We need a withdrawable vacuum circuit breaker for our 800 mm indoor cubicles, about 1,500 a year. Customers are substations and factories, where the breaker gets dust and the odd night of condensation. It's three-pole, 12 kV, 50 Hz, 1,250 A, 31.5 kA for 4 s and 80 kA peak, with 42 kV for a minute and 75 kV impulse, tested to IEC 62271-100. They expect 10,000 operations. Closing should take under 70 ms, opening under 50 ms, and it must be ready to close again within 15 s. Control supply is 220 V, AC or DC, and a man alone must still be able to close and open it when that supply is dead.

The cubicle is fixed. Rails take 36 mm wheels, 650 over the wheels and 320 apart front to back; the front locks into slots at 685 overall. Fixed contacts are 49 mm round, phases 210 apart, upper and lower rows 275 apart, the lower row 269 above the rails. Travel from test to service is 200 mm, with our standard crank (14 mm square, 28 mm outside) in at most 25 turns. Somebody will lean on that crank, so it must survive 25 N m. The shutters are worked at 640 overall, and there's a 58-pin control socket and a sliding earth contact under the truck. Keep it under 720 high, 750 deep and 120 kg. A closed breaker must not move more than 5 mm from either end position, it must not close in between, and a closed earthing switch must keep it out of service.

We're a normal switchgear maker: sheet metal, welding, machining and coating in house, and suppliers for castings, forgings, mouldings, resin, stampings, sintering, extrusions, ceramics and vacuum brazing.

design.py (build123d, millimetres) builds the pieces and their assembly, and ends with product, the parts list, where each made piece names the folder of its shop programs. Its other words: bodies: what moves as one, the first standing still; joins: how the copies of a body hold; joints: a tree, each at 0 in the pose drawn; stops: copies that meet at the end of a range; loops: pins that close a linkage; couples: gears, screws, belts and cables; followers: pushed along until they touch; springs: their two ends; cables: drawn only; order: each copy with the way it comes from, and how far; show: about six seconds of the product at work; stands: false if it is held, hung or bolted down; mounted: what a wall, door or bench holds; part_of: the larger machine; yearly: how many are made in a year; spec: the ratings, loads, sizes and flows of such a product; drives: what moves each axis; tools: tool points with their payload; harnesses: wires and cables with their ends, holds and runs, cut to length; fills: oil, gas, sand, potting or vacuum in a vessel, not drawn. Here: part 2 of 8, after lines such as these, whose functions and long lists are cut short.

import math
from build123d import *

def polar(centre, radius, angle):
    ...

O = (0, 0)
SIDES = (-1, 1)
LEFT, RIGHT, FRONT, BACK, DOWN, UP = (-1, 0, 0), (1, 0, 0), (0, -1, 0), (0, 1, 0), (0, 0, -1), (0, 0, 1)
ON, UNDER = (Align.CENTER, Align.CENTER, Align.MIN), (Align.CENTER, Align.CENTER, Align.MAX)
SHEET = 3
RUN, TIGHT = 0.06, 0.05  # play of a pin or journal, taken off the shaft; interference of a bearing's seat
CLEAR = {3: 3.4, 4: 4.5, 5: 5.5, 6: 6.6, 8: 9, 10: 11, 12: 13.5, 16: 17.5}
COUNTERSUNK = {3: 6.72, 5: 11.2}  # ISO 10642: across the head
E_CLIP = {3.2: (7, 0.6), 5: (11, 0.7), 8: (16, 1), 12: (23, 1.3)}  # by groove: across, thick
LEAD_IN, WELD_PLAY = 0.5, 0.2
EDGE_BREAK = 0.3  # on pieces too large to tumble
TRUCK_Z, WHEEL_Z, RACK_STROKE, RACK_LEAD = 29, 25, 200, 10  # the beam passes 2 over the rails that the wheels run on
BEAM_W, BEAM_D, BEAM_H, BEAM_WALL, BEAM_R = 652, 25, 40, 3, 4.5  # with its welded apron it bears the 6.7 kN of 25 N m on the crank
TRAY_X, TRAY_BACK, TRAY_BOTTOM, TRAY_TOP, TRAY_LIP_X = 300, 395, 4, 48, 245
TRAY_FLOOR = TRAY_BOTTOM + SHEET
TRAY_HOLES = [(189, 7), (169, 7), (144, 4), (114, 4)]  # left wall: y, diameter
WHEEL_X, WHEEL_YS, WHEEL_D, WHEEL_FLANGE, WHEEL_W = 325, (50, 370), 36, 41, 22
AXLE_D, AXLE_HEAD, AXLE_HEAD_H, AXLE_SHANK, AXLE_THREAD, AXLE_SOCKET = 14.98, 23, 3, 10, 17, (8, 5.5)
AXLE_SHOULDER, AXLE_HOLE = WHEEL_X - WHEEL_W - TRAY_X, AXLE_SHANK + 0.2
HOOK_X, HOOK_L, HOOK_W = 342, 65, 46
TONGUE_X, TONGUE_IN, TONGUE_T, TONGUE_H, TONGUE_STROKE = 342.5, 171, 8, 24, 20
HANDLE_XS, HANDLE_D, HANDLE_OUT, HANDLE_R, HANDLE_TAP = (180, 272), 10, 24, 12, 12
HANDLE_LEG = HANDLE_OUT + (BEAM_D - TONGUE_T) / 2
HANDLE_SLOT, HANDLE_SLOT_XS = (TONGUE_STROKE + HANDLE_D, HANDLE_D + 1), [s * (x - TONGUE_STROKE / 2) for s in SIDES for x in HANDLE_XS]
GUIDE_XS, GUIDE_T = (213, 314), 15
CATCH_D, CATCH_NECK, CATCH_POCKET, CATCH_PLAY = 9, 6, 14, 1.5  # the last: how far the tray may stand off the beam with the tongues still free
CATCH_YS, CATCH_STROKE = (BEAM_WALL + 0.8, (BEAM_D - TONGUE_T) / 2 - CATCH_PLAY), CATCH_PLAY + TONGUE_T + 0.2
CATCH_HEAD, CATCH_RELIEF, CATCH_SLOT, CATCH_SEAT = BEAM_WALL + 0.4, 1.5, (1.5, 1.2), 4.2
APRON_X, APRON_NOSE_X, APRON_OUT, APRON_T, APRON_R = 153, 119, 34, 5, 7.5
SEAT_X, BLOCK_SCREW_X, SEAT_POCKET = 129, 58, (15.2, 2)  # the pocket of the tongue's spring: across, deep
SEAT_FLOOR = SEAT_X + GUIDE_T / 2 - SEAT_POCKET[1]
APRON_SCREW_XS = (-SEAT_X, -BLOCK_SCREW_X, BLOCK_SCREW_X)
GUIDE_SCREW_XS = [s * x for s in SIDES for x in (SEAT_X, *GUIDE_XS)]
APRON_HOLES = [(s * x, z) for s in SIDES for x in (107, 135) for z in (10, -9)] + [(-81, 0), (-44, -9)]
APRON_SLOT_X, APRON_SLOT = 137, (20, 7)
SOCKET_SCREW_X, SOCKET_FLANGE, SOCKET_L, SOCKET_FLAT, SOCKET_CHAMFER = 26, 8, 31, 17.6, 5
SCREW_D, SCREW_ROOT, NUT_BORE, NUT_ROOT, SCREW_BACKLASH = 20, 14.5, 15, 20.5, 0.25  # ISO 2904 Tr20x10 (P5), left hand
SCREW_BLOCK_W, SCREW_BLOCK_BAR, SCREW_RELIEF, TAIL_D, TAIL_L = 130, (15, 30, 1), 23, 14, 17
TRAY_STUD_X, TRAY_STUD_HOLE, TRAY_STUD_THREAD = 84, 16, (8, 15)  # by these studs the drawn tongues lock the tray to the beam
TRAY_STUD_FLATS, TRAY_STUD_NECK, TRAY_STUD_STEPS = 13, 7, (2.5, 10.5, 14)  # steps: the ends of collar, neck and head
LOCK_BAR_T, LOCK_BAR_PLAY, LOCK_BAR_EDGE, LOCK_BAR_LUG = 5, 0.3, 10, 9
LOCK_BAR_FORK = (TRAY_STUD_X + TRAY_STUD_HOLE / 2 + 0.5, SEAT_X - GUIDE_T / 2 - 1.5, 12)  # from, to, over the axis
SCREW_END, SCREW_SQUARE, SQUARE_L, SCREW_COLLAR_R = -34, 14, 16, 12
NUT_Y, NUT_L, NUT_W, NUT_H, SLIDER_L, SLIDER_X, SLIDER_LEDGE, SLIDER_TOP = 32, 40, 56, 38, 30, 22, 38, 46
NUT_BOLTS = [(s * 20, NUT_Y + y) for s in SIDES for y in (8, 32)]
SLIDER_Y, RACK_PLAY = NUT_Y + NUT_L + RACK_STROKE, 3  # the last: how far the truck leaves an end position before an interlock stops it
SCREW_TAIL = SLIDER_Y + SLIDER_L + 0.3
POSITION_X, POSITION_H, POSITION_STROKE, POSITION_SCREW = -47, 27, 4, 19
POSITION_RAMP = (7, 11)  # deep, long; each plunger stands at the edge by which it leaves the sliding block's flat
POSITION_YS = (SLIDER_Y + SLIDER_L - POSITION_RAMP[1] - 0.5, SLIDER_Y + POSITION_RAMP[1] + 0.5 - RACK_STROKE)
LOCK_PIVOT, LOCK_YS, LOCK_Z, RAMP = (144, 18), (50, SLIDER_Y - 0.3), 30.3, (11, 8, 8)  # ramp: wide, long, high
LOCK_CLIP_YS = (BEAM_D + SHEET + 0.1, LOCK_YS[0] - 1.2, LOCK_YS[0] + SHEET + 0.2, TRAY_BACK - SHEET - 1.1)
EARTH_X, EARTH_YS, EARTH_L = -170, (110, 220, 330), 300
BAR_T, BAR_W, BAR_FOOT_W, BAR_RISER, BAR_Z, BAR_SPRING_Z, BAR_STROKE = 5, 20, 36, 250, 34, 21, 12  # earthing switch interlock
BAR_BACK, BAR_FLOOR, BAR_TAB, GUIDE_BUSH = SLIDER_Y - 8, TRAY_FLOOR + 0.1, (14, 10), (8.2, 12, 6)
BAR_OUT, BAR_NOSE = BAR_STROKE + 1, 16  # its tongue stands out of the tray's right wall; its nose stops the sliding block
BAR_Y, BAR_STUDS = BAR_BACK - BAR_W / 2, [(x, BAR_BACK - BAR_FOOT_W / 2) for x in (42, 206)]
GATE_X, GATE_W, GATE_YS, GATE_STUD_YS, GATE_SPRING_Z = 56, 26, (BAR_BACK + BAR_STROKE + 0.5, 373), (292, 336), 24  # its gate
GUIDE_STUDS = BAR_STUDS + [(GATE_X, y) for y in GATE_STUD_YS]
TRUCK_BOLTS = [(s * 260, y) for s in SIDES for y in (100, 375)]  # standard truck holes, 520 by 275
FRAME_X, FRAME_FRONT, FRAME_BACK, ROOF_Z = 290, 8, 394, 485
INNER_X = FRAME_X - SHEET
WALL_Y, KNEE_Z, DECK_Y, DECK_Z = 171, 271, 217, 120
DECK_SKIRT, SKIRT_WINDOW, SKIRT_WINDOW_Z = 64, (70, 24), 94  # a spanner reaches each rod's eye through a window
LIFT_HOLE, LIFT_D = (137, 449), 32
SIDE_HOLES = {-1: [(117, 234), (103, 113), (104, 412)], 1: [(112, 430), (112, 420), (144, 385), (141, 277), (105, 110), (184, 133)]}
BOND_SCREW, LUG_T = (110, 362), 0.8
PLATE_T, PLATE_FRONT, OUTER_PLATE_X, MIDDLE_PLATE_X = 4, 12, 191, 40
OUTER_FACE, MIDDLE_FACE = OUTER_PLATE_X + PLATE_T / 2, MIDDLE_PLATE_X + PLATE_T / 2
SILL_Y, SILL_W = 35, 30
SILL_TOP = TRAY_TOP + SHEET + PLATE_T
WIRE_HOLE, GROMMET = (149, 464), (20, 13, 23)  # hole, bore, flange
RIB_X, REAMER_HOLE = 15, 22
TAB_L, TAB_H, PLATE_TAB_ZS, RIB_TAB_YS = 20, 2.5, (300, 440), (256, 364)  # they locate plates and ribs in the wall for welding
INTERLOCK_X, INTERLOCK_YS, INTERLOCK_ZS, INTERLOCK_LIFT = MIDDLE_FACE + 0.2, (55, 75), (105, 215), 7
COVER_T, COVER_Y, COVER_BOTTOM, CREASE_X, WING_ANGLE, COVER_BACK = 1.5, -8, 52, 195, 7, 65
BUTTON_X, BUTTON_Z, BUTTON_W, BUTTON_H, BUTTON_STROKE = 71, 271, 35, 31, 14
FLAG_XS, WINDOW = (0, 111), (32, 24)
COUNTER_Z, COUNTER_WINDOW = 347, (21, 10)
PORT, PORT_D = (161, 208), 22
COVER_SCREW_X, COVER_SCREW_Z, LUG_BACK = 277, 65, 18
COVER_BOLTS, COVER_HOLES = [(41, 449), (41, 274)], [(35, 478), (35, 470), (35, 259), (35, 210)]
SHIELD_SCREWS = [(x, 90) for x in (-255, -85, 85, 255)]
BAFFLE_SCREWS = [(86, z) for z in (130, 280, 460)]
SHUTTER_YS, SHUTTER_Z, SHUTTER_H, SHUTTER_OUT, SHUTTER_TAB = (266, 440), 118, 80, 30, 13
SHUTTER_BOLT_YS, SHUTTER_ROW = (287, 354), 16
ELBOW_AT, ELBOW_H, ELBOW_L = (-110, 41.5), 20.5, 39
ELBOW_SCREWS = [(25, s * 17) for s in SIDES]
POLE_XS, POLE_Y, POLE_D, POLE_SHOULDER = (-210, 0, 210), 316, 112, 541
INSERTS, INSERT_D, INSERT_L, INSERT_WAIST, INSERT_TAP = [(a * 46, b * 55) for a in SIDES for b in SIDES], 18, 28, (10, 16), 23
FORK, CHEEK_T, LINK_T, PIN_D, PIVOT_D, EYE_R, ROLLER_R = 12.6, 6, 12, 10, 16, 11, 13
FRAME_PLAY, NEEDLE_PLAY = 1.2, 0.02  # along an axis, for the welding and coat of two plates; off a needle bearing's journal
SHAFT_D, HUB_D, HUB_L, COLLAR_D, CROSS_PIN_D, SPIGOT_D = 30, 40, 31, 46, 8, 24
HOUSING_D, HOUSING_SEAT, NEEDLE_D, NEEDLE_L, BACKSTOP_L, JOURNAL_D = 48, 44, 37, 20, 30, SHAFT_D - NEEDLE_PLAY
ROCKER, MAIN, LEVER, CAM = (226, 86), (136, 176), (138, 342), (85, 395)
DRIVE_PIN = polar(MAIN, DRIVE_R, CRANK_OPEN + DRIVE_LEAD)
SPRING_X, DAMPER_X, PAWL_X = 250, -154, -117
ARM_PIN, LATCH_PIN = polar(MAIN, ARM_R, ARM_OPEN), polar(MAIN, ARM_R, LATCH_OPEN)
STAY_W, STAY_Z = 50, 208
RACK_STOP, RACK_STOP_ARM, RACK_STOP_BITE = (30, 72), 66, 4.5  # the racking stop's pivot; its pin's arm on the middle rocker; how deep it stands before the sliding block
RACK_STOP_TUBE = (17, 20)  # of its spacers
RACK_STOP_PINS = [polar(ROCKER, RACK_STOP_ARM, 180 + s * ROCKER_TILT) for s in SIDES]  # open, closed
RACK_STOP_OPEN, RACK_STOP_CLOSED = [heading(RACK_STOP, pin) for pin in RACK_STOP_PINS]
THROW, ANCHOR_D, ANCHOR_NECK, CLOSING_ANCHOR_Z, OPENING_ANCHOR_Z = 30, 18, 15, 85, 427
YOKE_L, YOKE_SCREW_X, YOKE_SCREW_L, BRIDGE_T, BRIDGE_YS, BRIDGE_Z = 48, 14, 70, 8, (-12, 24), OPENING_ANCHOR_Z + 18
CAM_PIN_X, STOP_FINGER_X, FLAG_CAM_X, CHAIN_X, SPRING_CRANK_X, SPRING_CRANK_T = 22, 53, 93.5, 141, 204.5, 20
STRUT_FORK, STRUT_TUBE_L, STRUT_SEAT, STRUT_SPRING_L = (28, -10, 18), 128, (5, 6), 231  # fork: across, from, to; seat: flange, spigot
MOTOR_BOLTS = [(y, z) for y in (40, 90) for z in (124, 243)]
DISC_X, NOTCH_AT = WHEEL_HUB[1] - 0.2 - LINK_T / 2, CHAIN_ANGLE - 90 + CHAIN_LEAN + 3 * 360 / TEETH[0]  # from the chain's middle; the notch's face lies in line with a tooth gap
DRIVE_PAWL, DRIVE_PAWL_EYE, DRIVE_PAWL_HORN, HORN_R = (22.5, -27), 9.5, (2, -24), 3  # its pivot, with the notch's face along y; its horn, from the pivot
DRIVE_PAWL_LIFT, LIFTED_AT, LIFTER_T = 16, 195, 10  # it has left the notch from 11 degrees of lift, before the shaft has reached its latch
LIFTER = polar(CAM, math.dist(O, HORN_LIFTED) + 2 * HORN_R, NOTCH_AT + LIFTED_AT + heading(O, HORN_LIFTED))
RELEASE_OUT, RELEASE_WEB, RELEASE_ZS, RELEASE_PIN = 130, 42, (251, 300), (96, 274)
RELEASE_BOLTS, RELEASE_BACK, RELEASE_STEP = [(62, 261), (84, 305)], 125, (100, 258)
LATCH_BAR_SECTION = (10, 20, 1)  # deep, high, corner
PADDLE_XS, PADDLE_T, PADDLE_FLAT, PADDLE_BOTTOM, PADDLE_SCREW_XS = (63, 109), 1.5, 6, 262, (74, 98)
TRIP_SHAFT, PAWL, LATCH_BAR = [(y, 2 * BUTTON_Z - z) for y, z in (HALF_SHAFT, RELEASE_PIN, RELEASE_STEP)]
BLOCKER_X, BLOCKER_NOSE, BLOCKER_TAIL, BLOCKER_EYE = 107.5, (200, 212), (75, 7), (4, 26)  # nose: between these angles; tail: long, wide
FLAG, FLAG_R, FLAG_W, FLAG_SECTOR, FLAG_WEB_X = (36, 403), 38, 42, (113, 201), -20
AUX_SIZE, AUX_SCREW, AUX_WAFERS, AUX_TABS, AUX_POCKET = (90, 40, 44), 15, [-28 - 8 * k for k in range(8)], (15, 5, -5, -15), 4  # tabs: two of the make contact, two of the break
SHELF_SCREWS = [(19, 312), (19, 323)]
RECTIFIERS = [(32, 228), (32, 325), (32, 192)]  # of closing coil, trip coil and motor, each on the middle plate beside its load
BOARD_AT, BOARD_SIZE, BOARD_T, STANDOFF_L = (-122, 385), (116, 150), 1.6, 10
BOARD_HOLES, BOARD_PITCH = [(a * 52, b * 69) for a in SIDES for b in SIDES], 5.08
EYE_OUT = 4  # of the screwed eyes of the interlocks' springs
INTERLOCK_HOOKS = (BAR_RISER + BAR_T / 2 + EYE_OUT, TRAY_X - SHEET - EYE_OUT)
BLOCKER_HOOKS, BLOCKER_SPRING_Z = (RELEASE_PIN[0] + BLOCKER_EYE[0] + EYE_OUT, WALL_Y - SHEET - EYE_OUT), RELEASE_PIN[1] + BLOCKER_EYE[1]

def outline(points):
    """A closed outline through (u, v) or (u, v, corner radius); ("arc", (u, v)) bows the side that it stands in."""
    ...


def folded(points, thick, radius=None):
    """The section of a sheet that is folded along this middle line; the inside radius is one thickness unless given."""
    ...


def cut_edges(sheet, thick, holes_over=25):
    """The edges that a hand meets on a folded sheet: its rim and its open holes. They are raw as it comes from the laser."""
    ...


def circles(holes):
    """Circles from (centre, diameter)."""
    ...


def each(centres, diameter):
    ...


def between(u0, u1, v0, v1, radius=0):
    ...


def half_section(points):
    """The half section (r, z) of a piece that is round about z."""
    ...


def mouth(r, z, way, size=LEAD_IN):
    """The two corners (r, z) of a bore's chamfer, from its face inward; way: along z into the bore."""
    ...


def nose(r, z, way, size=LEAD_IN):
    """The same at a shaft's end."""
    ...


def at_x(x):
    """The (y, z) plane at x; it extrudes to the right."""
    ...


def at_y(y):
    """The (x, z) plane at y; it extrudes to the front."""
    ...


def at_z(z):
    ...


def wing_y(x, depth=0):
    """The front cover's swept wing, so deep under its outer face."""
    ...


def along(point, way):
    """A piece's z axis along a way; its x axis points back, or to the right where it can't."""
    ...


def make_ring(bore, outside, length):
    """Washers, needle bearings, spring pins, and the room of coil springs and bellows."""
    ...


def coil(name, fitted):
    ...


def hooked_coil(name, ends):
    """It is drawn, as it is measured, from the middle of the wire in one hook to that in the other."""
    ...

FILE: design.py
# Truck

def make_beam():
    """Its axis is at z = 0, its face at y = 0."""
    with BuildPart() as beam:
        extrude(at_x(0) * between(0, BEAM_D, -BEAM_H / 2, BEAM_H / 2, BEAM_R), BEAM_W / 2, both=True)
        extrude(at_x(0) * between(BEAM_WALL, BEAM_D - BEAM_WALL, BEAM_WALL - BEAM_H / 2, BEAM_H / 2 - BEAM_WALL, BEAM_R - BEAM_WALL), BEAM_W / 2, both=True, mode=Mode.SUBTRACT)
        chamfer(beam.faces().filter_by(Plane.YZ).edges(), EDGE_BREAK)
        with BuildSketch(at_y(BEAM_WALL)):
            with Locations([(x, 0) for x in HANDLE_SLOT_XS]):
                SlotOverall(*HANDLE_SLOT)
            add(circles([(O, SCREW_D + 1)] + each([(s * SOCKET_SCREW_X, 0) for s in SIDES], CLEAR[6]) + each([(x, 0) for x in APRON_SCREW_XS], CLEAR[5])))
            with Locations((APRON_SLOT_X, 0)):
                SlotOverall(*APRON_SLOT)
        extrude(amount=BEAM_WALL, mode=Mode.SUBTRACT)
        back_holes = each([(s * x, 0) for s in SIDES for x in HANDLE_XS + GUIDE_XS[:1]], CLEAR[12]) + each([(s * TRAY_STUD_X, 0) for s in SIDES], TRAY_STUD_HOLE)
        extrude(at_y(BEAM_D) * circles([(O, SCREW_D + 1)] + back_holes), BEAM_WALL, mode=Mode.SUBTRACT)
        with Locations([along((x, BEAM_D / 2, -BEAM_H / 2), DOWN) for x in GUIDE_SCREW_XS]):
            CounterSinkHole(CLEAR[3] / 2, COUNTERSUNK[3] / 2, BEAM_WALL, counter_sink_angle=90)
    return beam.part


def make_screw_block():
    deep, high, corner = SCREW_BLOCK_BAR
    front = BEAM_WALL - BEAM_D / 2
    with BuildPart() as block:
        extrude(at_x(0) * between(front, front + deep, -high / 2, high / 2, corner), SCREW_BLOCK_W / 2, both=True)
        extrude(at_y(0) * circles([((s * x, 0), d) for s in SIDES for x, d in ((SOCKET_SCREW_X, 6), (BLOCK_SCREW_X, 5))]), BEAM_D, both=True, mode=Mode.SUBTRACT)
        with Locations(along((0, front, 0), FRONT)):
            CounterSinkHole(SCREW_D / 2, SCREW_D / 2 + LEAD_IN, counter_sink_angle=90)
    return block.part


def beam_filling():
    """The section of what slides into the beam's tube, and lies against its face and floor."""
    deep, high = BEAM_D / 2 - BEAM_WALL, BEAM_H / 2 - BEAM_WALL
    return between(-deep, deep - 0.4, -high, high - 0.4, 2)


def spring_seat_outline():
    """The lock bar runs in one of its rebates."""
    with BuildSketch(mode=Mode.PRIVATE) as sketch:
        add(beam_filling())
        for s in SIDES:
            add(between(TONGUE_T / 2 - LOCK_BAR_PLAY, BEAM_D, s * (LOCK_BAR_EDGE - LOCK_BAR_PLAY), s * BEAM_H, 0.5), mode=Mode.SUBTRACT)
    return sketch.sketch


def make_spring_seat():
    """It fits either hand. The left one is also the nut of the apron's outer screw."""
    across, deep = SEAT_POCKET
    with BuildPart() as seat:
        extrude(at_x(0) * spring_seat_outline(), GUIDE_T / 2, both=True)
        for s in SIDES:
            extrude(at_x(s * GUIDE_T / 2) * circles([(O, across)]), -s * deep, taper=10, mode=Mode.SUBTRACT)
        extrude(at_y(0) * circles([(O, 5)]), BEAM_D, both=True, mode=Mode.SUBTRACT)
        extrude(at_z(-10) * circles([(O, 3)]), -BEAM_H, mode=Mode.SUBTRACT)
    return seat.part


def make_tongue_guide():
    with BuildPart() as guide:
        with BuildSketch(at_x(0)):
            add(beam_filling())
            RectangleRounded(TONGUE_T + 0.4, TONGUE_H + 0.4, 0.5, mode=Mode.SUBTRACT)
        extrude(amount=GUIDE_T / 2, both=True)
        extrude(circles([(O, 3)]), -BEAM_H, mode=Mode.SUBTRACT)
        extrude(at_y(0) * circles([(O, CATCH_D)]), BEAM_D, mode=Mode.SUBTRACT)
        extrude(at_y(0) * circles([(O, 10)]), -BEAM_D, mode=Mode.SUBTRACT)
    return guide.part


def make_tongue():
    """It enters the slot in the rail of an 800 mm cubicle."""
    high = TONGUE_H / 2
    with BuildPart() as tongue:
        extrude(at_y(0) * outline([(TONGUE_IN, -high), (TONGUE_X, -high, 4), (TONGUE_X, high, 4), (TONGUE_IN, high)]), TONGUE_T / 2, both=True)
        extrude(at_y(0) * between(SEAT_FLOOR + TONGUE_STROKE + 1.5, TONGUE_IN, -4, 4), TONGUE_T / 2, both=True)  # carries the spring
        extrude(at_y(0) * circles(each([(x, 0) for x in HANDLE_XS], CLEAR[5])), TONGUE_T, both=True, mode=Mode.SUBTRACT)
        with BuildSketch(at_y(0)):  # the catch's keyhole
            add(circles([((GUIDE_XS[0], 0), CATCH_D + 0.6)]))
            with Locations((GUIDE_XS[0] + TONGUE_STROKE / 2, 0)):
                SlotCenterToCenter(TONGUE_STROKE, CATCH_NECK + 1)
        extrude(amount=TONGUE_T, both=True, mode=Mode.SUBTRACT)
    return tongue.part


def lock_bar_blank():
    (tip, root, top), x, lug, sole = LOCK_BAR_FORK, HANDLE_XS[0], LOCK_BAR_LUG, BEAM_R - BEAM_H / 2
    slot, end = TRAY_STUD_NECK / 2 + 0.6, TRAY_STUD_X + TONGUE_STROKE + 0.5
    fork = [(tip, top, 1), (tip, slot + 1), (tip + 1.5, slot), (end, slot), ("arc", (end + slot, 0)), (end, -slot), (tip + 1.5, -slot), (tip, -slot - 1)]
    with BuildPart(mode=Mode.PRIVATE) as blank:
        extrude(at_y(TONGUE_T / 2) * outline([(tip, sole, 1), (x + lug, sole), (x + lug, lug, 6), (x - lug, lug, 6), (x - lug, -LOCK_BAR_EDGE, 3), (root, -LOCK_BAR_EDGE, 1), (root, top, 3), *fork]), -LOCK_BAR_T)
    return blank.part


def make_lock_bar():
    """It is screwed to its tongue. Until that is right out, its fork lies behind the head of a stud on the tray, and the truck can't be racked."""
    with BuildPart() as bar:
        add(lock_bar_blank())
        with Locations(along((HANDLE_XS[0], TONGUE_T / 2 + LOCK_BAR_T, 0), BACK)):
            CounterSinkHole(CLEAR[5] / 2, COUNTERSUNK[5] / 2, counter_sink_angle=90)
    return bar.part


def make_tray_stud():
    """z runs forward from the tray's wall, into the beam."""
    (d, length), (collar, neck, head), r = TRAY_STUD_THREAD, TRAY_STUD_STEPS, TRAY_STUD_NECK / 2
    with BuildPart() as stud:
        with BuildSketch():
            RegularPolygon(TRAY_STUD_FLATS / 2, 6, major_radius=False)
        extrude(amount=head)
        revolve(Plane.XZ * between(r, TRAY_STUD_FLATS, collar, neck), Axis.Z, mode=Mode.SUBTRACT)
        revolve(half_section([O, (d / 2, 0), *nose(d / 2, -length, 1, 0.8)[::-1], (0, -length)]), Axis.Z)
    return stud.part


def make_tongue_catch():
    """z is the product's y. Once the tray has left the beam, its head stands in the tongue's keyhole."""
    r, neck, (front, back) = (CATCH_D - RUN) / 2, (CATCH_NECK - RUN) / 2, CATCH_YS
    with BuildPart() as catch:
        revolve(half_section([(0, front + CATCH_POCKET), (CATCH_SEAT / 2, front + CATCH_POCKET), (CATCH_SEAT / 2, front), *nose(r, front, 1, 0.3), *nose(r, back, -1)[::-1], (neck, back), (neck, BEAM_D, 1), (0, BEAM_D)]), Axis.Z)
    return catch.part


def make_catch_bush():
    """M10x1; z = 0 is flush with the back of the beam."""
    tip, r = CATCH_YS[1] + CATCH_STROKE - BEAM_D, CATCH_NECK / 2
    with BuildPart() as bush:
        revolve(half_section([(r, tip), *nose(5, tip, 1, 0.7), (5, -CATCH_HEAD - CATCH_RELIEF), (4.2, -CATCH_HEAD - CATCH_RELIEF), (4.2, -CATCH_HEAD), (6.5, -CATCH_HEAD), (6.5, 0), (r, 0)]), Axis.Z)
        Box(14, *CATCH_SLOT, align=UNDER, mode=Mode.SUBTRACT)
    return bush.part


def make_catch_spring():
    return coil("catch", CATCH_YS[0] + CATCH_POCKET - BEAM_WALL)


def make_handle():
    """Its feet stand on y = 0."""
    half, out = (HANDLE_XS[1] - HANDLE_XS[0]) / 2, HANDLE_LEG
    with BuildPart() as handle:
        with BuildLine() as path:
            FilletPolyline((-half, 0), (-half, -out), (half, -out), (half, 0), radius=HANDLE_R)
        sweep(at_y(0) * circles([((-half, 0), HANDLE_D)]), path.line)
        extrude(at_y(0) * circles(each([(s * half, 0) for s in SIDES], 5)), HANDLE_TAP, mode=Mode.SUBTRACT)
    return handle.part


def make_apron(raw=False):
    """The door interlock's plate, in the beam's coordinates. It is welded to the beam along both edges, and its flange stiffens the beam's middle."""
    low = -(BEAM_H + APRON_T) / 2
    with BuildPart() as apron:
        extrude(at_x(0) * folded([(-APRON_T / 2, BEAM_H / 2 - 1), (-APRON_T / 2, low), (-APRON_OUT, low)], APRON_T, APRON_R), APRON_X, both=True)
        for s in SIDES:
            extrude(at_z(low) * outline([(s * APRON_X, -APRON_T - APRON_R - 1), (s * APRON_NOSE_X, -APRON_OUT), (s * APRON_X, -APRON_OUT)]), APRON_T, both=True, mode=Mode.SUBTRACT)
        with BuildSketch(at_y(0)):
            add(circles([(O, SCREW_D + 1)] + each([(s * SOCKET_SCREW_X, 0) for s in SIDES], CLEAR[6]) + each([(x, 0) for x in APRON_SCREW_XS], CLEAR[5]) + each(APRON_HOLES, 5)))
            with Locations((APRON_SLOT_X, 0)):
                SlotOverall(*APRON_SLOT)
        extrude(amount=APRON_T, mode=Mode.SUBTRACT)
        if not raw:
            chamfer(cut_edges(apron, APRON_T, holes_over=0), EDGE_BREAK)
    return apron.part


def make_crank_socket():
    """It takes the standard racking crank, 28 across."""
    recess = SCREW_COLLAR_R + 0.3
    with BuildPart() as socket:
        revolve(half_section([(recess, 0), (33, 0), (33, SOCKET_FLANGE, 1), (17, SOCKET_FLANGE, 0.5), (17, SOCKET_L - 9), (18.9, SOCKET_L - 9, 1), (18.9, SOCKET_L, 1.5),
                              (16, SOCKET_L), (15, SOCKET_L - 1), (15, 13), (SCREW_D / 2 + 0.25, 13), (SCREW_D / 2 + 0.25, 5.2), (recess, 5.2)]), Axis.Z)
        for s in SIDES:
            extrude(between(-40, 40, s * SOCKET_FLAT, s * 40), SOCKET_FLANGE + 2, mode=Mode.SUBTRACT)
        extrude(at_x(0) * outline([(-SOCKET_FLAT, 0), (SOCKET_CHAMFER - SOCKET_FLAT, 0), (-SOCKET_FLAT, SOCKET_CHAMFER)]), 40, both=True, mode=Mode.SUBTRACT)  # clears the apron's bend
        extrude(circles(each([(s * SOCKET_SCREW_X, 0) for s in SIDES], CLEAR[6])), SOCKET_FLANGE, mode=Mode.SUBTRACT)
    return socket.part


def groove_width(d, play=0):
    """Of the trapezoidal thread, where a groove has its floor at this diameter."""
    return RACK_LEAD / 4 + play - abs(SCREW_D - RACK_LEAD / 4 - d) * math.tan(math.radians(15))


def thread_grooves(floor, rim, width, first, count):
    """Turns of the two left-hand grooves about z, half a lead apart."""
    wide = width + abs(rim - floor) * math.tan(math.radians(15))
    with BuildPart(mode=Mode.PRIVATE) as turn:
        with BuildLine() as path:
            Helix(RACK_LEAD, RACK_LEAD, floor / 2, lefthand=True)
        sweep(half_section([(floor / 2, -width / 2), (rim / 2, -wide / 2), (rim / 2, wide / 2), (floor / 2, width / 2)]), path.line, is_frenet=True)
    return [Pos(0, 0, first + k * RACK_LEAD / 2) * turn.part for k in range(count)]


def lead_screw_blank():
    r, root, tail, neck = (SCREW_D - RUN) / 2, TAIL_D / 2, (TAIL_D - RUN) / 2, SCREW_END + SQUARE_L + 1
    collar = -APRON_T - 0.1
    with BuildPart(mode=Mode.PRIVATE) as blank:
        revolve(half_section([(0, SCREW_END), *nose(9, SCREW_END, 1, 1), (9, neck), (r, neck), (r, collar - 5), (SCREW_COLLAR_R, collar - 5), (SCREW_COLLAR_R, collar), (r, collar), (r, SCREW_RELIEF), (root, SCREW_RELIEF + 1),
                              (root, NUT_Y - 2), (r, NUT_Y), (r, SLIDER_Y - 1), (r - 1, SLIDER_Y), (tail, SLIDER_Y), *nose(tail, SCREW_TAIL, -1)[::-1], (3.9, SCREW_TAIL),
                              (3.9, SCREW_TAIL + 3.5), (5, SCREW_TAIL + 3.5), *nose(5, SCREW_TAIL + TAIL_L, -1, 1)[::-1], (0, SCREW_TAIL + TAIL_L)]), Axis.Z)
        with BuildSketch(at_z(SCREW_END)):
            Circle(r)
            Rectangle(SCREW_SQUARE, SCREW_SQUARE, mode=Mode.SUBTRACT)
        extrude(amount=SQUARE_L, mode=Mode.SUBTRACT)
    return blank.part


def make_lead_screw():
    """z is measured from the beam's face. The square of 14 fits the standard racking crank."""
    blank, count = lead_screw_blank(), round(2 * (SLIDER_Y - NUT_Y) / RACK_LEAD) + 2
    grooves = thread_grooves(SCREW_ROOT, SCREW_D + 0.6, groove_width(SCREW_ROOT, SCREW_BACKLASH), NUT_Y - RACK_LEAD, count + 1)
    with BuildPart() as thread:
        add(blank)
        split(bisect_by=at_z(NUT_Y - 4))
        for some in (grooves[0::4] + grooves[1::4], grooves[2::4] + grooves[3::4]):
            add(some, mode=Mode.SUBTRACT, clean=False)
    with BuildPart() as screw:
        add(blank)
        split(bisect_by=at_z(NUT_Y - 4), keep=Keep.BOTTOM)
        add(thread.part, clean=False)
    return screw.part


def lead_nut_blank():
    with BuildPart(mode=Mode.PRIVATE) as blank:
        extrude(between(-NUT_W / 2, NUT_W / 2, 0, NUT_L), NUT_H)
        with Locations(along((0, 0, TRUCK_Z - TRAY_FLOOR), FRONT)):
            CounterSinkHole(NUT_BORE / 2, NUT_ROOT / 2 + 0.25, counter_sink_angle=90)
        extrude(circles(each([(x, y - NUT_Y) for x, y in NUT_BOLTS], 6)), 16, mode=Mode.SUBTRACT)
    return blank.part


def make_lead_nut():
    blank, grooves = lead_nut_blank(), thread_grooves(NUT_ROOT, NUT_BORE - 0.6, groove_width(NUT_ROOT), -1.25 * RACK_LEAD, round(2 * NUT_L / RACK_LEAD) + 4)
    with BuildPart() as nut:
        add(blank)
        for some in (grooves[0::4] + grooves[1::4], grooves[2::4] + grooves[3::4]):
            add([along((0, 0, TRUCK_Z - TRAY_FLOOR), BACK) * turn for turn in some], mode=Mode.SUBTRACT, clean=False)
    return nut.part


def make_sliding_block():
    """It stays on the screw's tail, ends the stroke, and works the position switches and the lock plate by its ramps. The interlocks bar its faces."""
    (wide, long, high), (low, ledge, top) = RAMP, [z - TRUCK_Z for z in (TRAY_FLOOR + 0.3, SLIDER_LEDGE, SLIDER_TOP)]
    deep, run = POSITION_RAMP
    with BuildPart() as block:
        extrude(at_z(low) * outline([(SLIDER_X, SLIDER_L), (deep - SLIDER_X, SLIDER_L), (-SLIDER_X, SLIDER_L - run), (-SLIDER_X, run), (deep - SLIDER_X, 0), (SLIDER_X, 0)]), top - low)
        extrude(at_x(SLIDER_X) * outline([(0, ledge - high), (long, ledge), (SLIDER_L - long, ledge), (SLIDER_L, ledge - high), (SLIDER_L, top), (0, top)]), -wide, mode=Mode.SUBTRACT)
        extrude(at_y(SLIDER_L) * circles([(O, TAIL_D)]), SLIDER_L, mode=Mode.SUBTRACT)
    return block.part


def make_lock_plate():
    """Between test and service position the sliding block lifts it, and it lifts the interlock slide."""
    h, (front, back), x = SHEET / 2, LOCK_YS, LOCK_PIVOT[0]
    ear_x, bend, start = x - 50, 2 * SHEET + 1, SLIDER_Y + SLIDER_L - RACK_STROKE + 0.3
    edge = SLIDER_X - RAMP[0] + 1
    with BuildPart() as plate:
        extrude(at_z(LOCK_Z) * outline([(34, front), (ear_x - SHEET, front), (ear_x - SHEET, front + bend), (ear_x, front + bend), (ear_x, back - bend), (ear_x - SHEET, back - bend), (ear_x - SHEET, back),
                                        (edge, back), (edge, start), (34, start, 4)]), SHEET)
        extrude(at_x(ear_x) * folded([(front + h, TRAY_FLOOR), (front + h, LOCK_Z + h), (back - h, LOCK_Z + h), (back - h, TRAY_FLOOR)], SHEET), 62)
        extrude(at_y(back) * between(ear_x + 10, x + 12, TRAY_FLOOR, TRAY_FLOOR + 2), back - front, mode=Mode.SUBTRACT)  # leaves two toes to stand on
        extrude(at_y(back) * circles([(LOCK_PIVOT, PIN_D + 0.2)]), back - front, mode=Mode.SUBTRACT)
    return plate.part


def make_lock_plate_pivot():
    with BuildPart() as pivot:
        extrude(at_y(TRAY_BACK) * circles([(O, PIN_D)]), TRAY_BACK - BEAM_D - 0.5)
        chamfer(pivot.edges().filter_by(GeomType.CIRCLE), LEAD_IN)
        for y in LOCK_CLIP_YS:
            revolve(between(4, PIN_D, y, y + E_CLIP[8][1] + 0.05), Axis.Y, mode=Mode.SUBTRACT)
    return pivot.part


def make_interlock_slide():
    """Lifted, its tip stands behind the closing paddle."""
    h, (front, back) = SHEET / 2, INTERLOCK_YS
    x, tip_x, step = INTERLOCK_X + h, PADDLE_XS[0] + 2, RELEASE_ZS[0] - INTERLOCK_LIFT - 3
    with BuildPart() as bar:
        extrude(at_y(back) * folded([(x, LOCK_Z + SHEET), (x, step), (tip_x, step), (tip_x, PADDLE_BOTTOM - 1.5)], SHEET), back - front)
        with BuildSketch(at_x(INTERLOCK_X)):
            with Locations([((front + back) / 2, z - INTERLOCK_LIFT / 2) for z in INTERLOCK_ZS]):
                SlotOverall(INTERLOCK_LIFT + 8, 8.2, rotation=90)
        extrude(amount=SHEET, mode=Mode.SUBTRACT)
    return bar.part


def make_racking_stop():
    """Drawn about its pivot, as the closed breaker's middle rocker holds it: between the sliding block's two places, so that the truck can leave neither."""
    (y, z), (pin_y, pin_z), eye, ear = RACK_STOP, RACK_STOP_PINS[1], 14, 12
    front, back, sole = SLIDER_Y + SLIDER_L - RACK_STROKE + RACK_PLAY, SLIDER_Y - RACK_PLAY, SLIDER_TOP - RACK_STOP_BITE
    under = [(y, z - eye), (SILL_Y + SILL_W / 2 + 8, z - eye, 20), (front, sole + 8, 3), (front, sole), (back, sole)]
    above = [(back, sole + 9, 4), (pin_y + ear + 1, sole + 16, 5), (pin_y + ear + 1, pin_z + ear, 10), (pin_y - ear + 1, pin_z + ear, 10), (pin_y - ear + 1, sole + 23, 5), (front, sole + 23, 30), (y, z + eye)]
    with BuildPart() as bar:
        with BuildSketch(Pos(0, -y, -z) * at_x(0).location):
            add(outline(under + above + [("arc", (y - eye, z))]))
            add(circles([(RACK_STOP, PIVOT_D)]), mode=Mode.SUBTRACT)
            with Locations(polar(RACK_STOP_PINS[1], 0.5, RACK_STOP_CLOSED)):
                SlotCenterToCenter(2, PIN_D + 0.2, rotation=RACK_STOP_CLOSED, mode=Mode.SUBTRACT)
        extrude(amount=LINK_T / 2, both=True)
    return bar.part


def make_racking_stop_spacer():
    return make_ring(*RACK_STOP_TUBE, MIDDLE_FACE - PLATE_T - LINK_T / 2 - 0.5)


def make_earthing_interlock():
    """The closed earthing switch's plate on the cubicle's rail pushes its tongue in to the tray's wall, and its nose into the way of the sliding block."""
    z, tip, tab, (wide, out) = BAR_FLOOR + BAR_T / 2, SLIDER_X + 2, GATE_X + GATE_W / 2 + 1, BAR_TAB
    end = TRAY_X + BAR_OUT
    with BuildPart() as bar:
        extrude(at_y(BAR_BACK) * folded([(tip, z), (BAR_RISER, z), (BAR_RISER, BAR_Z), (end, BAR_Z)], BAR_T), BAR_W)
        chamfer(bar.edges().filter_by(Axis.Z).group_by(Axis.X)[-1], 5)
        with BuildSketch(at_z(BAR_FLOOR)):
            add(outline([(tip, BAR_BACK - BAR_FOOT_W, 3), (BAR_RISER - 18, BAR_BACK - BAR_FOOT_W, 6), (BAR_RISER - 18, BAR_BACK), (tip, BAR_BACK)]))
            add(between(tab, tab + wide, BAR_Y, BAR_BACK + out, 1))
            add(between(tip, tip + BAR_NOSE, BAR_Y, SLIDER_Y - RACK_PLAY, 1))
        extrude(amount=BAR_T)
        with BuildSketch(at_z(BAR_FLOOR)):
            with Locations([(x + BAR_STROKE / 2, y) for x, y in BAR_STUDS]):
                SlotOverall(BAR_STROKE + GUIDE_BUSH[1], GUIDE_BUSH[1] + 0.3)
        extrude(amount=BAR_T, mode=Mode.SUBTRACT)
        extrude(at_x(BAR_RISER) * circles([((BAR_Y, BAR_SPRING_Z), 3)]), BAR_T, both=True, mode=Mode.SUBTRACT)
    return bar.part


def make_earthing_gate():
    """In test position the sliding block holds it back. Anywhere else it stands before the earthing interlock's tab, and the earthing switch can't be closed."""
    h, (front, back), arm = BAR_T / 2, GATE_YS, SLIDER_Y + SLIDER_L
    with BuildPart() as gate:
        extrude(at_x(GATE_X) * folded([(front, BAR_FLOOR + h), (back - h, BAR_FLOOR + h), (back - h, GATE_SPRING_Z + 12)], BAR_T), GATE_W / 2, both=True)
        extrude(at_z(BAR_FLOOR) * between(SCREW_D / 2 + 2, GATE_X, arm, arm + 14, 2), BAR_T)
        with BuildSketch(at_z(BAR_FLOOR)):
            with Locations([(GATE_X, y + BAR_STROKE / 2 - 1) for y in GATE_STUD_YS]):
                SlotOverall(BAR_STROKE + 2 + GUIDE_BUSH[1], GUIDE_BUSH[1] + 0.3, rotation=90)
        extrude(amount=BAR_T, mode=Mode.SUBTRACT)
    return gate.part


def make_earthing_gate_spring():
    return coil("earthing gate", TRAY_BACK - SHEET - GATE_YS[1])


def make_earthing_interlock_spring():
    return hooked_coil("earthing interlock", INTERLOCK_HOOKS)


def make_spring_eye():
    with BuildPart() as eye:
        Cylinder(1.5, SHEET, align=UNDER)
        extrude(at_y(0) * outline([(-1.4, 0), (1.4, 0), (1.4, EYE_OUT + 1.2, 1), (-1.4, EYE_OUT + 1.2, 1)]), 0.5, both=True)
        extrude(at_y(0) * circles([((0, EYE_OUT - 0.35), 1.6)]), 1, both=True, mode=Mode.SUBTRACT)
    return eye.part


def make_tray(raw=False):
    x, low, top, wall_x = TRAY_X - SHEET / 2, TRAY_BOTTOM + SHEET / 2, TRAY_TOP - SHEET / 2, TRAY_LIP_X - 5
    with BuildPart() as tray:
        extrude(at_y(TRAY_BACK) * folded([(-TRAY_LIP_X, top), (-x, top), (-x, low), (x, low), (x, top), (TRAY_LIP_X, top)], SHEET), TRAY_BACK - BEAM_D)
        for y, inward in ((BEAM_D, 1), (TRAY_BACK, -1)):  # end walls between reliefs
            extrude(at_z(TRAY_BOTTOM) * between(-wall_x - SHEET, wall_x + SHEET, y, y + inward * 8), SHEET, mode=Mode.SUBTRACT)
            extrude(at_x(0) * folded([(y + inward * 8, low), (y + inward * SHEET / 2, low), (y + inward * SHEET / 2, TRAY_TOP - 3)], SHEET), wall_x, both=True)
        extrude(at_y(BEAM_D + SHEET) * circles([((0, TRUCK_Z), SCREW_D + 2)] + each([(s * TRAY_STUD_X, TRUCK_Z) for s in SIDES], TRAY_STUD_THREAD[0] + 0.2)), SHEET, mode=Mode.SUBTRACT)
        extrude(at_y(TRAY_BACK) * circles([(LOCK_PIVOT, PIN_D + 0.2)]), TRAY_BACK, mode=Mode.SUBTRACT)
        extrude(at_y(TRAY_BACK) * circles([((GATE_X, GATE_SPRING_Z), 8)]), SHEET, mode=Mode.SUBTRACT)
        extrude(at_x(0) * circles(each([(y, WHEEL_Z) for y in WHEEL_YS], AXLE_HOLE)), TRAY_X, both=True, mode=Mode.SUBTRACT)
        extrude(at_x(-TRAY_X) * circles([((y, WHEEL_Z), d) for y, d in TRAY_HOLES]), SHEET, mode=Mode.SUBTRACT)
        with BuildSketch(at_x(TRAY_X)):
            with Locations((BAR_Y, BAR_Z)):
                RectangleRounded(BAR_W + 1, BAR_T + 2, 0.5)
            add(circles([((BAR_Y, BAR_SPRING_Z), 3)]))
        extrude(amount=-SHEET, mode=Mode.SUBTRACT)
        with BuildSketch(at_z(TRAY_TOP)):
            with Locations(TRUCK_BOLTS):
                SlotOverall(16, 13)
        extrude(amount=-SHEET, mode=Mode.SUBTRACT)
        switch_screws = [(POSITION_X, y + s * POSITION_SCREW) for y in POSITION_YS for s in SIDES]
        floor_holes = each(TRUCK_BOLTS, 32) + each(NUT_BOLTS + [(EARTH_X, y) for y in EARTH_YS], CLEAR[6]) + each(switch_screws, 4) + each(GUIDE_STUDS, 8)
        extrude(at_z(TRAY_BOTTOM) * circles(floor_holes), SHEET, mode=Mode.SUBTRACT)
        if not raw:
            chamfer(cut_edges(tray, SHEET, holes_over=5), EDGE_BREAK)
    return tray.part


def make_rail_hook():
    """It reaches under the cubicle's rail and keeps the truck from tipping."""
    with BuildPart() as hook:
        extrude(between(-HOOK_L / 2, HOOK_L / 2, -HOOK_W / 2, HOOK_W / 2, 4), TRAY_BOTTOM)
    return hook.part


def make_wheel():
    """z runs outward from the flange."""
    seat = (21 - TIGHT) / 2
    with BuildPart() as wheel:
        revolve(half_section([*mouth(seat, 0, 1)[::-1], (WHEEL_FLANGE / 2, 0, 1), (WHEEL_FLANGE / 2, 4, 1), (WHEEL_D / 2, 5.5), (WHEEL_D / 2, WHEEL_W, 1.5), (12, WHEEL_W), (12, 18), (seat, 18)]), Axis.Z)
    return wheel.part


def make_wheel_axle():
    """z runs outward from the tray's wall. Its shoulder clamps the hardened spacer, which spreads the nut's pull over the wall."""
    r, end = AXLE_D / 2, WHEEL_X - TRAY_X - 0.5
    with BuildPart() as axle:
        revolve(half_section([(0, -AXLE_THREAD), *nose(AXLE_SHANK / 2, -AXLE_THREAD, 1, 1), (AXLE_SHANK / 2, AXLE_SHOULDER), *nose(r, AXLE_SHOULDER, 1, 0.3), (r, end - AXLE_HEAD_H),
                              (AXLE_HEAD / 2, end - AXLE_HEAD_H), *nose(AXLE_HEAD / 2, end, -1)[::-1], (0, end)]), Axis.Z)
        with BuildSketch(at_z(end)):
            RegularPolygon(AXLE_SOCKET[0] / 2, 6, major_radius=False)
        extrude(amount=-AXLE_SOCKET[1], mode=Mode.SUBTRACT)
    return axle.part


def make_wheel_spacer():
    return make_ring(AXLE_HOLE, 26, AXLE_SHOULDER)


def make_earthing_bar():
    with BuildPart() as bar:
        extrude(between(-15, 15, -EARTH_L / 2, EARTH_L / 2, 8), TRAY_BOTTOM)
        with Locations([(0, y - EARTH_YS[1]) for y in EARTH_YS]):
            Hole(3)
    return bar.part


def make_tongue_spring():
    return coil("tongue", TONGUE_IN - SEAT_FLOOR)


def make_position_switch():
    with BuildPart() as switch:
        extrude(between(-15, 15, -25, 25, 2), POSITION_H)
        with Locations([(-18, 8 * k, POSITION_H / 2) for k in range(-2, 3)]):
            Box(6, 6, 18)
        extrude(circles(each([(0, s * POSITION_SCREW) for s in SIDES], CLEAR[4])), POSITION_H, mode=Mode.SUBTRACT)
        extrude(at_x(15) * circles([((0, POSITION_H / 2), 8.1)]), -20, mode=Mode.SUBTRACT)
    return switch.part


def make_position_plunger():
    with BuildPart() as plunger:
        revolve(half_section([O, (4, 0, 3.9), (4, 24), (0, 24)]), Axis.Z)
    return plunger.part

# Frame

def side_plate(side, raw):
    """x = 0 is the outer face."""
    foot = TRAY_TOP + SHEET / 2
    holes = [(LIFT_HOLE, LIFT_D), (ROCKER, 15)] + each(SIDE_HOLES[side], 4) + each(COVER_BOLTS + BAFFLE_SCREWS, CLEAR[5])
    holes += each([(y, SHUTTER_Z - SHUTTER_ROW) for y in SHUTTER_BOLT_YS], CLEAR[8])
    holes += [(MAIN, 40)] + [(BOND_SCREW, 5)] * (side < 0)  # the main shaft is threaded in on the left, and driven out from the right
    with BuildPart() as plate:
        extrude(at_x(-SHEET) * outline([(FRAME_FRONT, foot + 10), (FRAME_BACK, foot + 10), (FRAME_BACK, DECK_Z, 5), (DECK_Y, DECK_Z, 3), (WALL_Y, KNEE_Z, 3), (WALL_Y, ROOF_Z, 5), (FRAME_FRONT, ROOF_Z)]), SHEET)
        extrude(at_y(FRAME_BACK) * folded([(-SHEET / 2, foot + 10), (-SHEET / 2, foot), (TRAY_LIP_X - FRAME_X, foot)], SHEET), FRAME_BACK - FRAME_FRONT)
        extrude(at_x(0) * between(0, BEAM_D + 2, 0, SILL_TOP + 1), -FRAME_X, mode=Mode.SUBTRACT)  # the foot ends behind the beam
        extrude(at_x(-SHEET) * circles(holes), SHEET, mode=Mode.SUBTRACT)
        extrude(at_z(TRAY_TOP) * circles(each([(x - FRAME_X, y) for x, y in TRUCK_BOLTS if x > 0], CLEAR[12])), SHEET, mode=Mode.SUBTRACT)
        if side < 0:
            mirror(about=Plane.YZ, mode=Mode.REPLACE)
        else:  # the cam shaft and its crank pin go in here
            with BuildSketch(at_x(-SHEET)):
                with Locations((CAM[0], CAM[1] + THROW / 2)):
                    SlotCenterToCenter(THROW, SHAFT_D + 2, rotation=90)
            extrude(amount=SHEET, mode=Mode.SUBTRACT)
        if not raw:
            chamfer(cut_edges(plate, SHEET, holes_over=0), EDGE_BREAK)
    return plate.part


def make_left_side_plate(raw=False):
    return side_plate(-1, raw)


def make_right_side_plate(raw=False):
    return side_plate(1, raw)


def slope_y(z, depth):
    """The sloping wall at a height, so deep under its outer face."""
    lean = math.atan2(DECK_Y - WALL_Y, KNEE_Z - DECK_Z)
    return WALL_Y + (KNEE_Z - z) * math.tan(lean) - depth / math.cos(lean)


def knee(depth):
    return (WALL_Y - depth, KNEE_Z - depth * math.tan(math.atan2(DECK_Y - WALL_Y, KNEE_Z - DECK_Z) / 2))


def make_frame_wall(raw=False):
    """Roof, back wall, slope and pole deck in one sheet."""
    h = SHEET / 2
    line = [(FRAME_FRONT + 1, ROOF_Z - h), (WALL_Y - h, ROOF_Z - h), knee(h), (slope_y(DECK_Z - h, h), DECK_Z - h), (FRAME_BACK - h, DECK_Z - h), (FRAME_BACK - h, DECK_Z - DECK_SKIRT)]
    with BuildPart() as wall:
        extrude(at_x(0) * folded(line, SHEET), INNER_X, both=True)
        for s in SIDES:  # the roof reaches forward behind the cover's wings
            ear = [(CREASE_X - 2, FRAME_FRONT + 1), (CREASE_X - 2, wing_y(CREASE_X, 2.5)), (INNER_X, wing_y(INNER_X, 2.5)), (INNER_X, FRAME_FRONT + 1)]
            extrude(at_z(ROOF_Z - SHEET) * outline([(s * x, y) for x, y in ear]), SHEET)
        roof_holes = [(ELBOW_AT, 31)] + each(SHIELD_SCREWS, CLEAR[5]) + each([(ELBOW_AT[0] + x, ELBOW_AT[1] + y) for x, y in ELBOW_SCREWS], CLEAR[4])
        extrude(at_z(ROOF_Z - SHEET) * circles(roof_holes), SHEET, mode=Mode.SUBTRACT)
        deck_holes = each([(x, POLE_Y) for x in POLE_XS], 23) + each([(x + u, POLE_Y + v) for x in POLE_XS for u, v in INSERTS], CLEAR[10])
        extrude(at_z(DECK_Z - SHEET) * circles(deck_holes), SHEET, mode=Mode.SUBTRACT)
        wall_holes = each([(BOARD_AT[0] + u, BOARD_AT[1] + v) for u, v in BOARD_HOLES], 4) + [((BLOCKER_X, BLOCKER_SPRING_Z), 3)]
        extrude(at_y(WALL_Y) * circles(wall_holes), SHEET, mode=Mode.SUBTRACT)
        with BuildSketch(at_y(FRAME_BACK)):
            with Locations([(x, SKIRT_WINDOW_Z) for x in POLE_XS]):
                RectangleRounded(*SKIRT_WINDOW, 6)
        with BuildSketch(at_y(WALL_Y)):
            with Locations([(s * x, z) for s in SIDES for x in (OUTER_PLATE_X, MIDDLE_PLATE_X) for z in PLATE_TAB_ZS]):
                Rectangle(PLATE_T + WELD_PLAY, TAB_L + WELD_PLAY)
            with Locations((CHAIN_X + DISC_X, LIFTER[1])):
                Rectangle(LIFTER_T + WELD_PLAY, TAB_L + WELD_PLAY)
        with BuildSketch(at_z(DECK_Z - SHEET)):
            with Locations([(x + s * RIB_X, y) for x in POLE_XS for s in SIDES for y in RIB_TAB_YS]):
                Rectangle(PLATE_T + WELD_PLAY, TAB_L + WELD_PLAY)
        extrude(amount=SHEET, mode=Mode.SUBTRACT)
        if not raw:
            chamfer(cut_edges(wall, SHEET), EDGE_BREAK)
    return wall.part


def latch_bar_section(play, corner):
    (y, z), (deep, high, _) = LATCH_BAR, LATCH_BAR_SECTION
    return at_x(0) * between(y - play, y + deep + play, z - play, z + high + play, corner)


def inner_plate(holes, barred=False):
    back, top = WALL_Y - SHEET, ROOF_Z - SHEET
    with BuildPart() as plate:
        extrude(at_x(0) * outline([(PLATE_FRONT, SILL_TOP), (100, SILL_TOP, 10), (122, 108, 20), (slope_y(140, SHEET), 140), knee(SHEET) + (6,), (back, top - 6), (back - 6, top), (PLATE_FRONT, top)]), PLATE_T / 2, both=True)
        for z in PLATE_TAB_ZS:
            extrude(at_x(0) * between(back, back + TAB_H, z - TAB_L / 2, z + TAB_L / 2), PLATE_T / 2, both=True)
        extrude(at_x(0) * circles([(MAIN, HOUSING_SEAT)] + holes), PLATE_T, both=True, mode=Mode.SUBTRACT)
        if barred:
            extrude(latch_bar_section(WELD_PLAY / 2, 0), PLATE_T, both=True, mode=Mode.SUBTRACT)
    return plate.part


def make_damper_plate():
    blank = inner_plate([((76, 370), 80), (WIRE_HOLE, GROMMET[0])] + each([LEVER, RACK_STOP], REAMER_HOLE), barred=True)
    with BuildPart() as plate:
        add(blank)
        with Locations((0, ARM_PIN[0] + sum(BRIDGE_YS) / 2, BRIDGE_Z + BRIDGE_T / 2)):
            Box(PLATE_T, TAB_L + WELD_PLAY, BRIDGE_T + WELD_PLAY, mode=Mode.SUBTRACT)
    return plate.part


def make_trip_plate():
    return inner_plate([(CAM, HOUSING_SEAT), (LEVER, PIVOT_D), (RACK_STOP, PIVOT_D), (FLAG, 10), (WIRE_HOLE, GROMMET[0]), (RECTIFIERS[1], 5)] + each([(y, 2 * BUTTON_Z - z) for y, z in RELEASE_BOLTS], CLEAR[5])
                       + each([(FLAG[0], FLAG[1] + s * AUX_SCREW) for s in SIDES], CLEAR[4]), barred=True)


def make_closing_plate():
    return inner_plate([(CAM, SHAFT_D + 2), (LEVER, PIVOT_D), (RACK_STOP, PIVOT_D), (DRIVE_PIN, 18)] + each(RELEASE_BOLTS, CLEAR[5]) + each(RECTIFIERS[::2], 5)
                       + [(WIRE_HOLE, GROMMET[0])] + each(SHELF_SCREWS, CLEAR[4]) + each([(sum(INTERLOCK_YS) / 2, z) for z in INTERLOCK_ZS], 6))


def make_motor_plate():
    """The reamer for the two pivots in the middle plates passes through it, and is piloted through the damper plate."""
    return inner_plate([(CAM, HOUSING_SEAT), ((CAM[0], CLOSING_ANCHOR_Z), ANCHOR_D + WELD_PLAY), ((82, 308), 80)] + each(MOTOR_BOLTS, CLEAR[6]) + each([LEVER, RACK_STOP], REAMER_HOLE))


def make_latch_bar():
    """The trip release's bracket bears on it with the 2.2 kN that the pawl holds."""
    with BuildPart() as bar:
        extrude(latch_bar_section(0, LATCH_BAR_SECTION[2]), OUTER_FACE - MIDDLE_FACE + PLATE_T)
    return bar.part


def make_damper_stay():
    """It leads the damper's blow from its block to the plate and the latch bar."""
    with BuildPart() as stay:
        extrude(between(0, STAY_W, 0, PLATE_T), LATCH_BAR[1] - STAY_Z)
    return stay.part


def make_sill():
    with BuildPart() as sill:
        Box(2 * (INNER_X - 4), SILL_W, PLATE_T, align=ON)
    return sill.part


def make_deck_rib():
    """It stiffens the deck and carries a rocker's pivot, which is its origin."""
    top, back = DECK_Z - SHEET - ROCKER[1], FRAME_BACK - 9 - ROCKER[0]
    with BuildPart() as rib:
        extrude(at_x(0) * outline([(-17, -17, 14), (14, -17, 14), (50, top - 13, 10), (back, top - 13), (back, top), (-5, top), (-17, top - 14)]), PLATE_T / 2, both=True)
        for y in RIB_TAB_YS:
            extrude(at_x(0) * between(y - ROCKER[0] - TAB_L / 2, y - ROCKER[0] + TAB_L / 2, top, top + TAB_H), PLATE_T / 2, both=True)
        extrude(at_x(0) * circles([(O, PIVOT_D)]), PLATE_T, both=True, mode=Mode.SUBTRACT)
    return rib.part


def bearing_housing(length):
    seat, spigot = (NEEDLE_D - TIGHT) / 2, (HOUSING_SEAT - WELD_PLAY) / 2
    with BuildPart() as housing:
        revolve(half_section([(seat, 0), *nose(spigot, 0, 1), (spigot, PLATE_T), (HOUSING_D / 2, PLATE_T), *nose(HOUSING_D / 2, length, -1)[::-1], *mouth(seat, length, -1)]), Axis.Z)
    return housing.part


def make_bearing_housing():
    return bearing_housing(NEEDLE_L)


def make_backstop_housing():
    return bearing_housing(BACKSTOP_L)


def make_spring_anchor():
    """The fork of the closing spring's strut stands on its neck."""
    at, half = INNER_X - SPRING_X, (STRUT_FORK[0] + FRAME_PLAY) / 2
    with BuildPart() as anchor:
        Cylinder(ANCHOR_D / 2, INNER_X - OUTER_FACE + PLATE_T, align=ON)
        chamfer(anchor.edges().filter_by(GeomType.CIRCLE), LEAD_IN)
        revolve(Plane.XZ * between(ANCHOR_NECK / 2, ANCHOR_D, at - half, at + half, 0.4), Axis.Z, mode=Mode.SUBTRACT)
    return anchor.part


def make_spring_bridge():
    """The screws of the opening spring's yoke hang in its slots."""
    (front, back), end = BRIDGE_YS, SPRING_X - OUTER_FACE
    with BuildPart() as bridge:
        with BuildSketch():
            add(between(SPRING_X - INNER_X, end, front, back))
            add(between(end, end + TAB_H, (front + back - TAB_L) / 2, (front + back + TAB_L) / 2))
            with Locations([(s * YOKE_SCREW_X, front) for s in SIDES]):
                SlotCenterToCenter(-2 * front, CLEAR[8], rotation=90, mode=Mode.SUBTRACT)
        extrude(amount=BRIDGE_T)
    return bridge.part


def make_pawl_lifter():
    """Its nose, which is its origin, meets the drive pawl's horn as the spring comes to full charge."""
    back, foot, tab = WALL_Y - SHEET - LIFTER[0], TAB_L / 2 + 5, TAB_L / 2
    half = [polar(O, HORN_R, 120), (back, foot), (back, tab), (back + TAB_H, tab)]
    with BuildPart() as lifter:
        extrude(at_x(0) * outline(half + [(y, -z) for y, z in half[::-1]] + [("arc", (-HORN_R, 0))]), LIFTER_T / 2, both=True)
    return lifter.part


def make_cover_lug():
    with BuildPart() as lug:
        extrude(outline([(x, wing_y(x, COVER_T)) for x in (COVER_SCREW_X - 10, INNER_X)] + [(INNER_X, LUG_BACK), (COVER_SCREW_X - 10, LUG_BACK)]), 7.5, both=True)
        with Locations(Pos(COVER_SCREW_X, wing_y(COVER_SCREW_X)) * Rot(0, 0, WING_ANGLE) * Rot(90, 0, 0)):
            Cylinder(2.5, 50, mode=Mode.SUBTRACT)
    return lug.part


def make_hole_plug():
    with BuildPart() as plug:
        revolve(half_section([(0, 1), (23, 1, 0.8), (23, 0), (20, 0), (20, -SHEET), (20.5, -SHEET - 0.2), (19.5, -7), (18.5, -7), (18.5, 0), O]), Axis.Z)
    return plug.part


# Covers

def front_openings():
    with BuildSketch(mode=Mode.PRIVATE) as openings:
        with Locations([(s * BUTTON_X, BUTTON_Z) for s in SIDES]):
            RectangleRounded(BUTTON_W + 1, BUTTON_H + 1, 1.5)
        with Locations([(x, FLAG[1]) for x in FLAG_XS]):
            RectangleRounded(*WINDOW, 1)
        with Locations((0, COUNTER_Z)):
            RectangleRounded(*COUNTER_WINDOW, 1)
        with Locations(PORT):
            Circle(PORT_D / 2)
    return openings.sketch
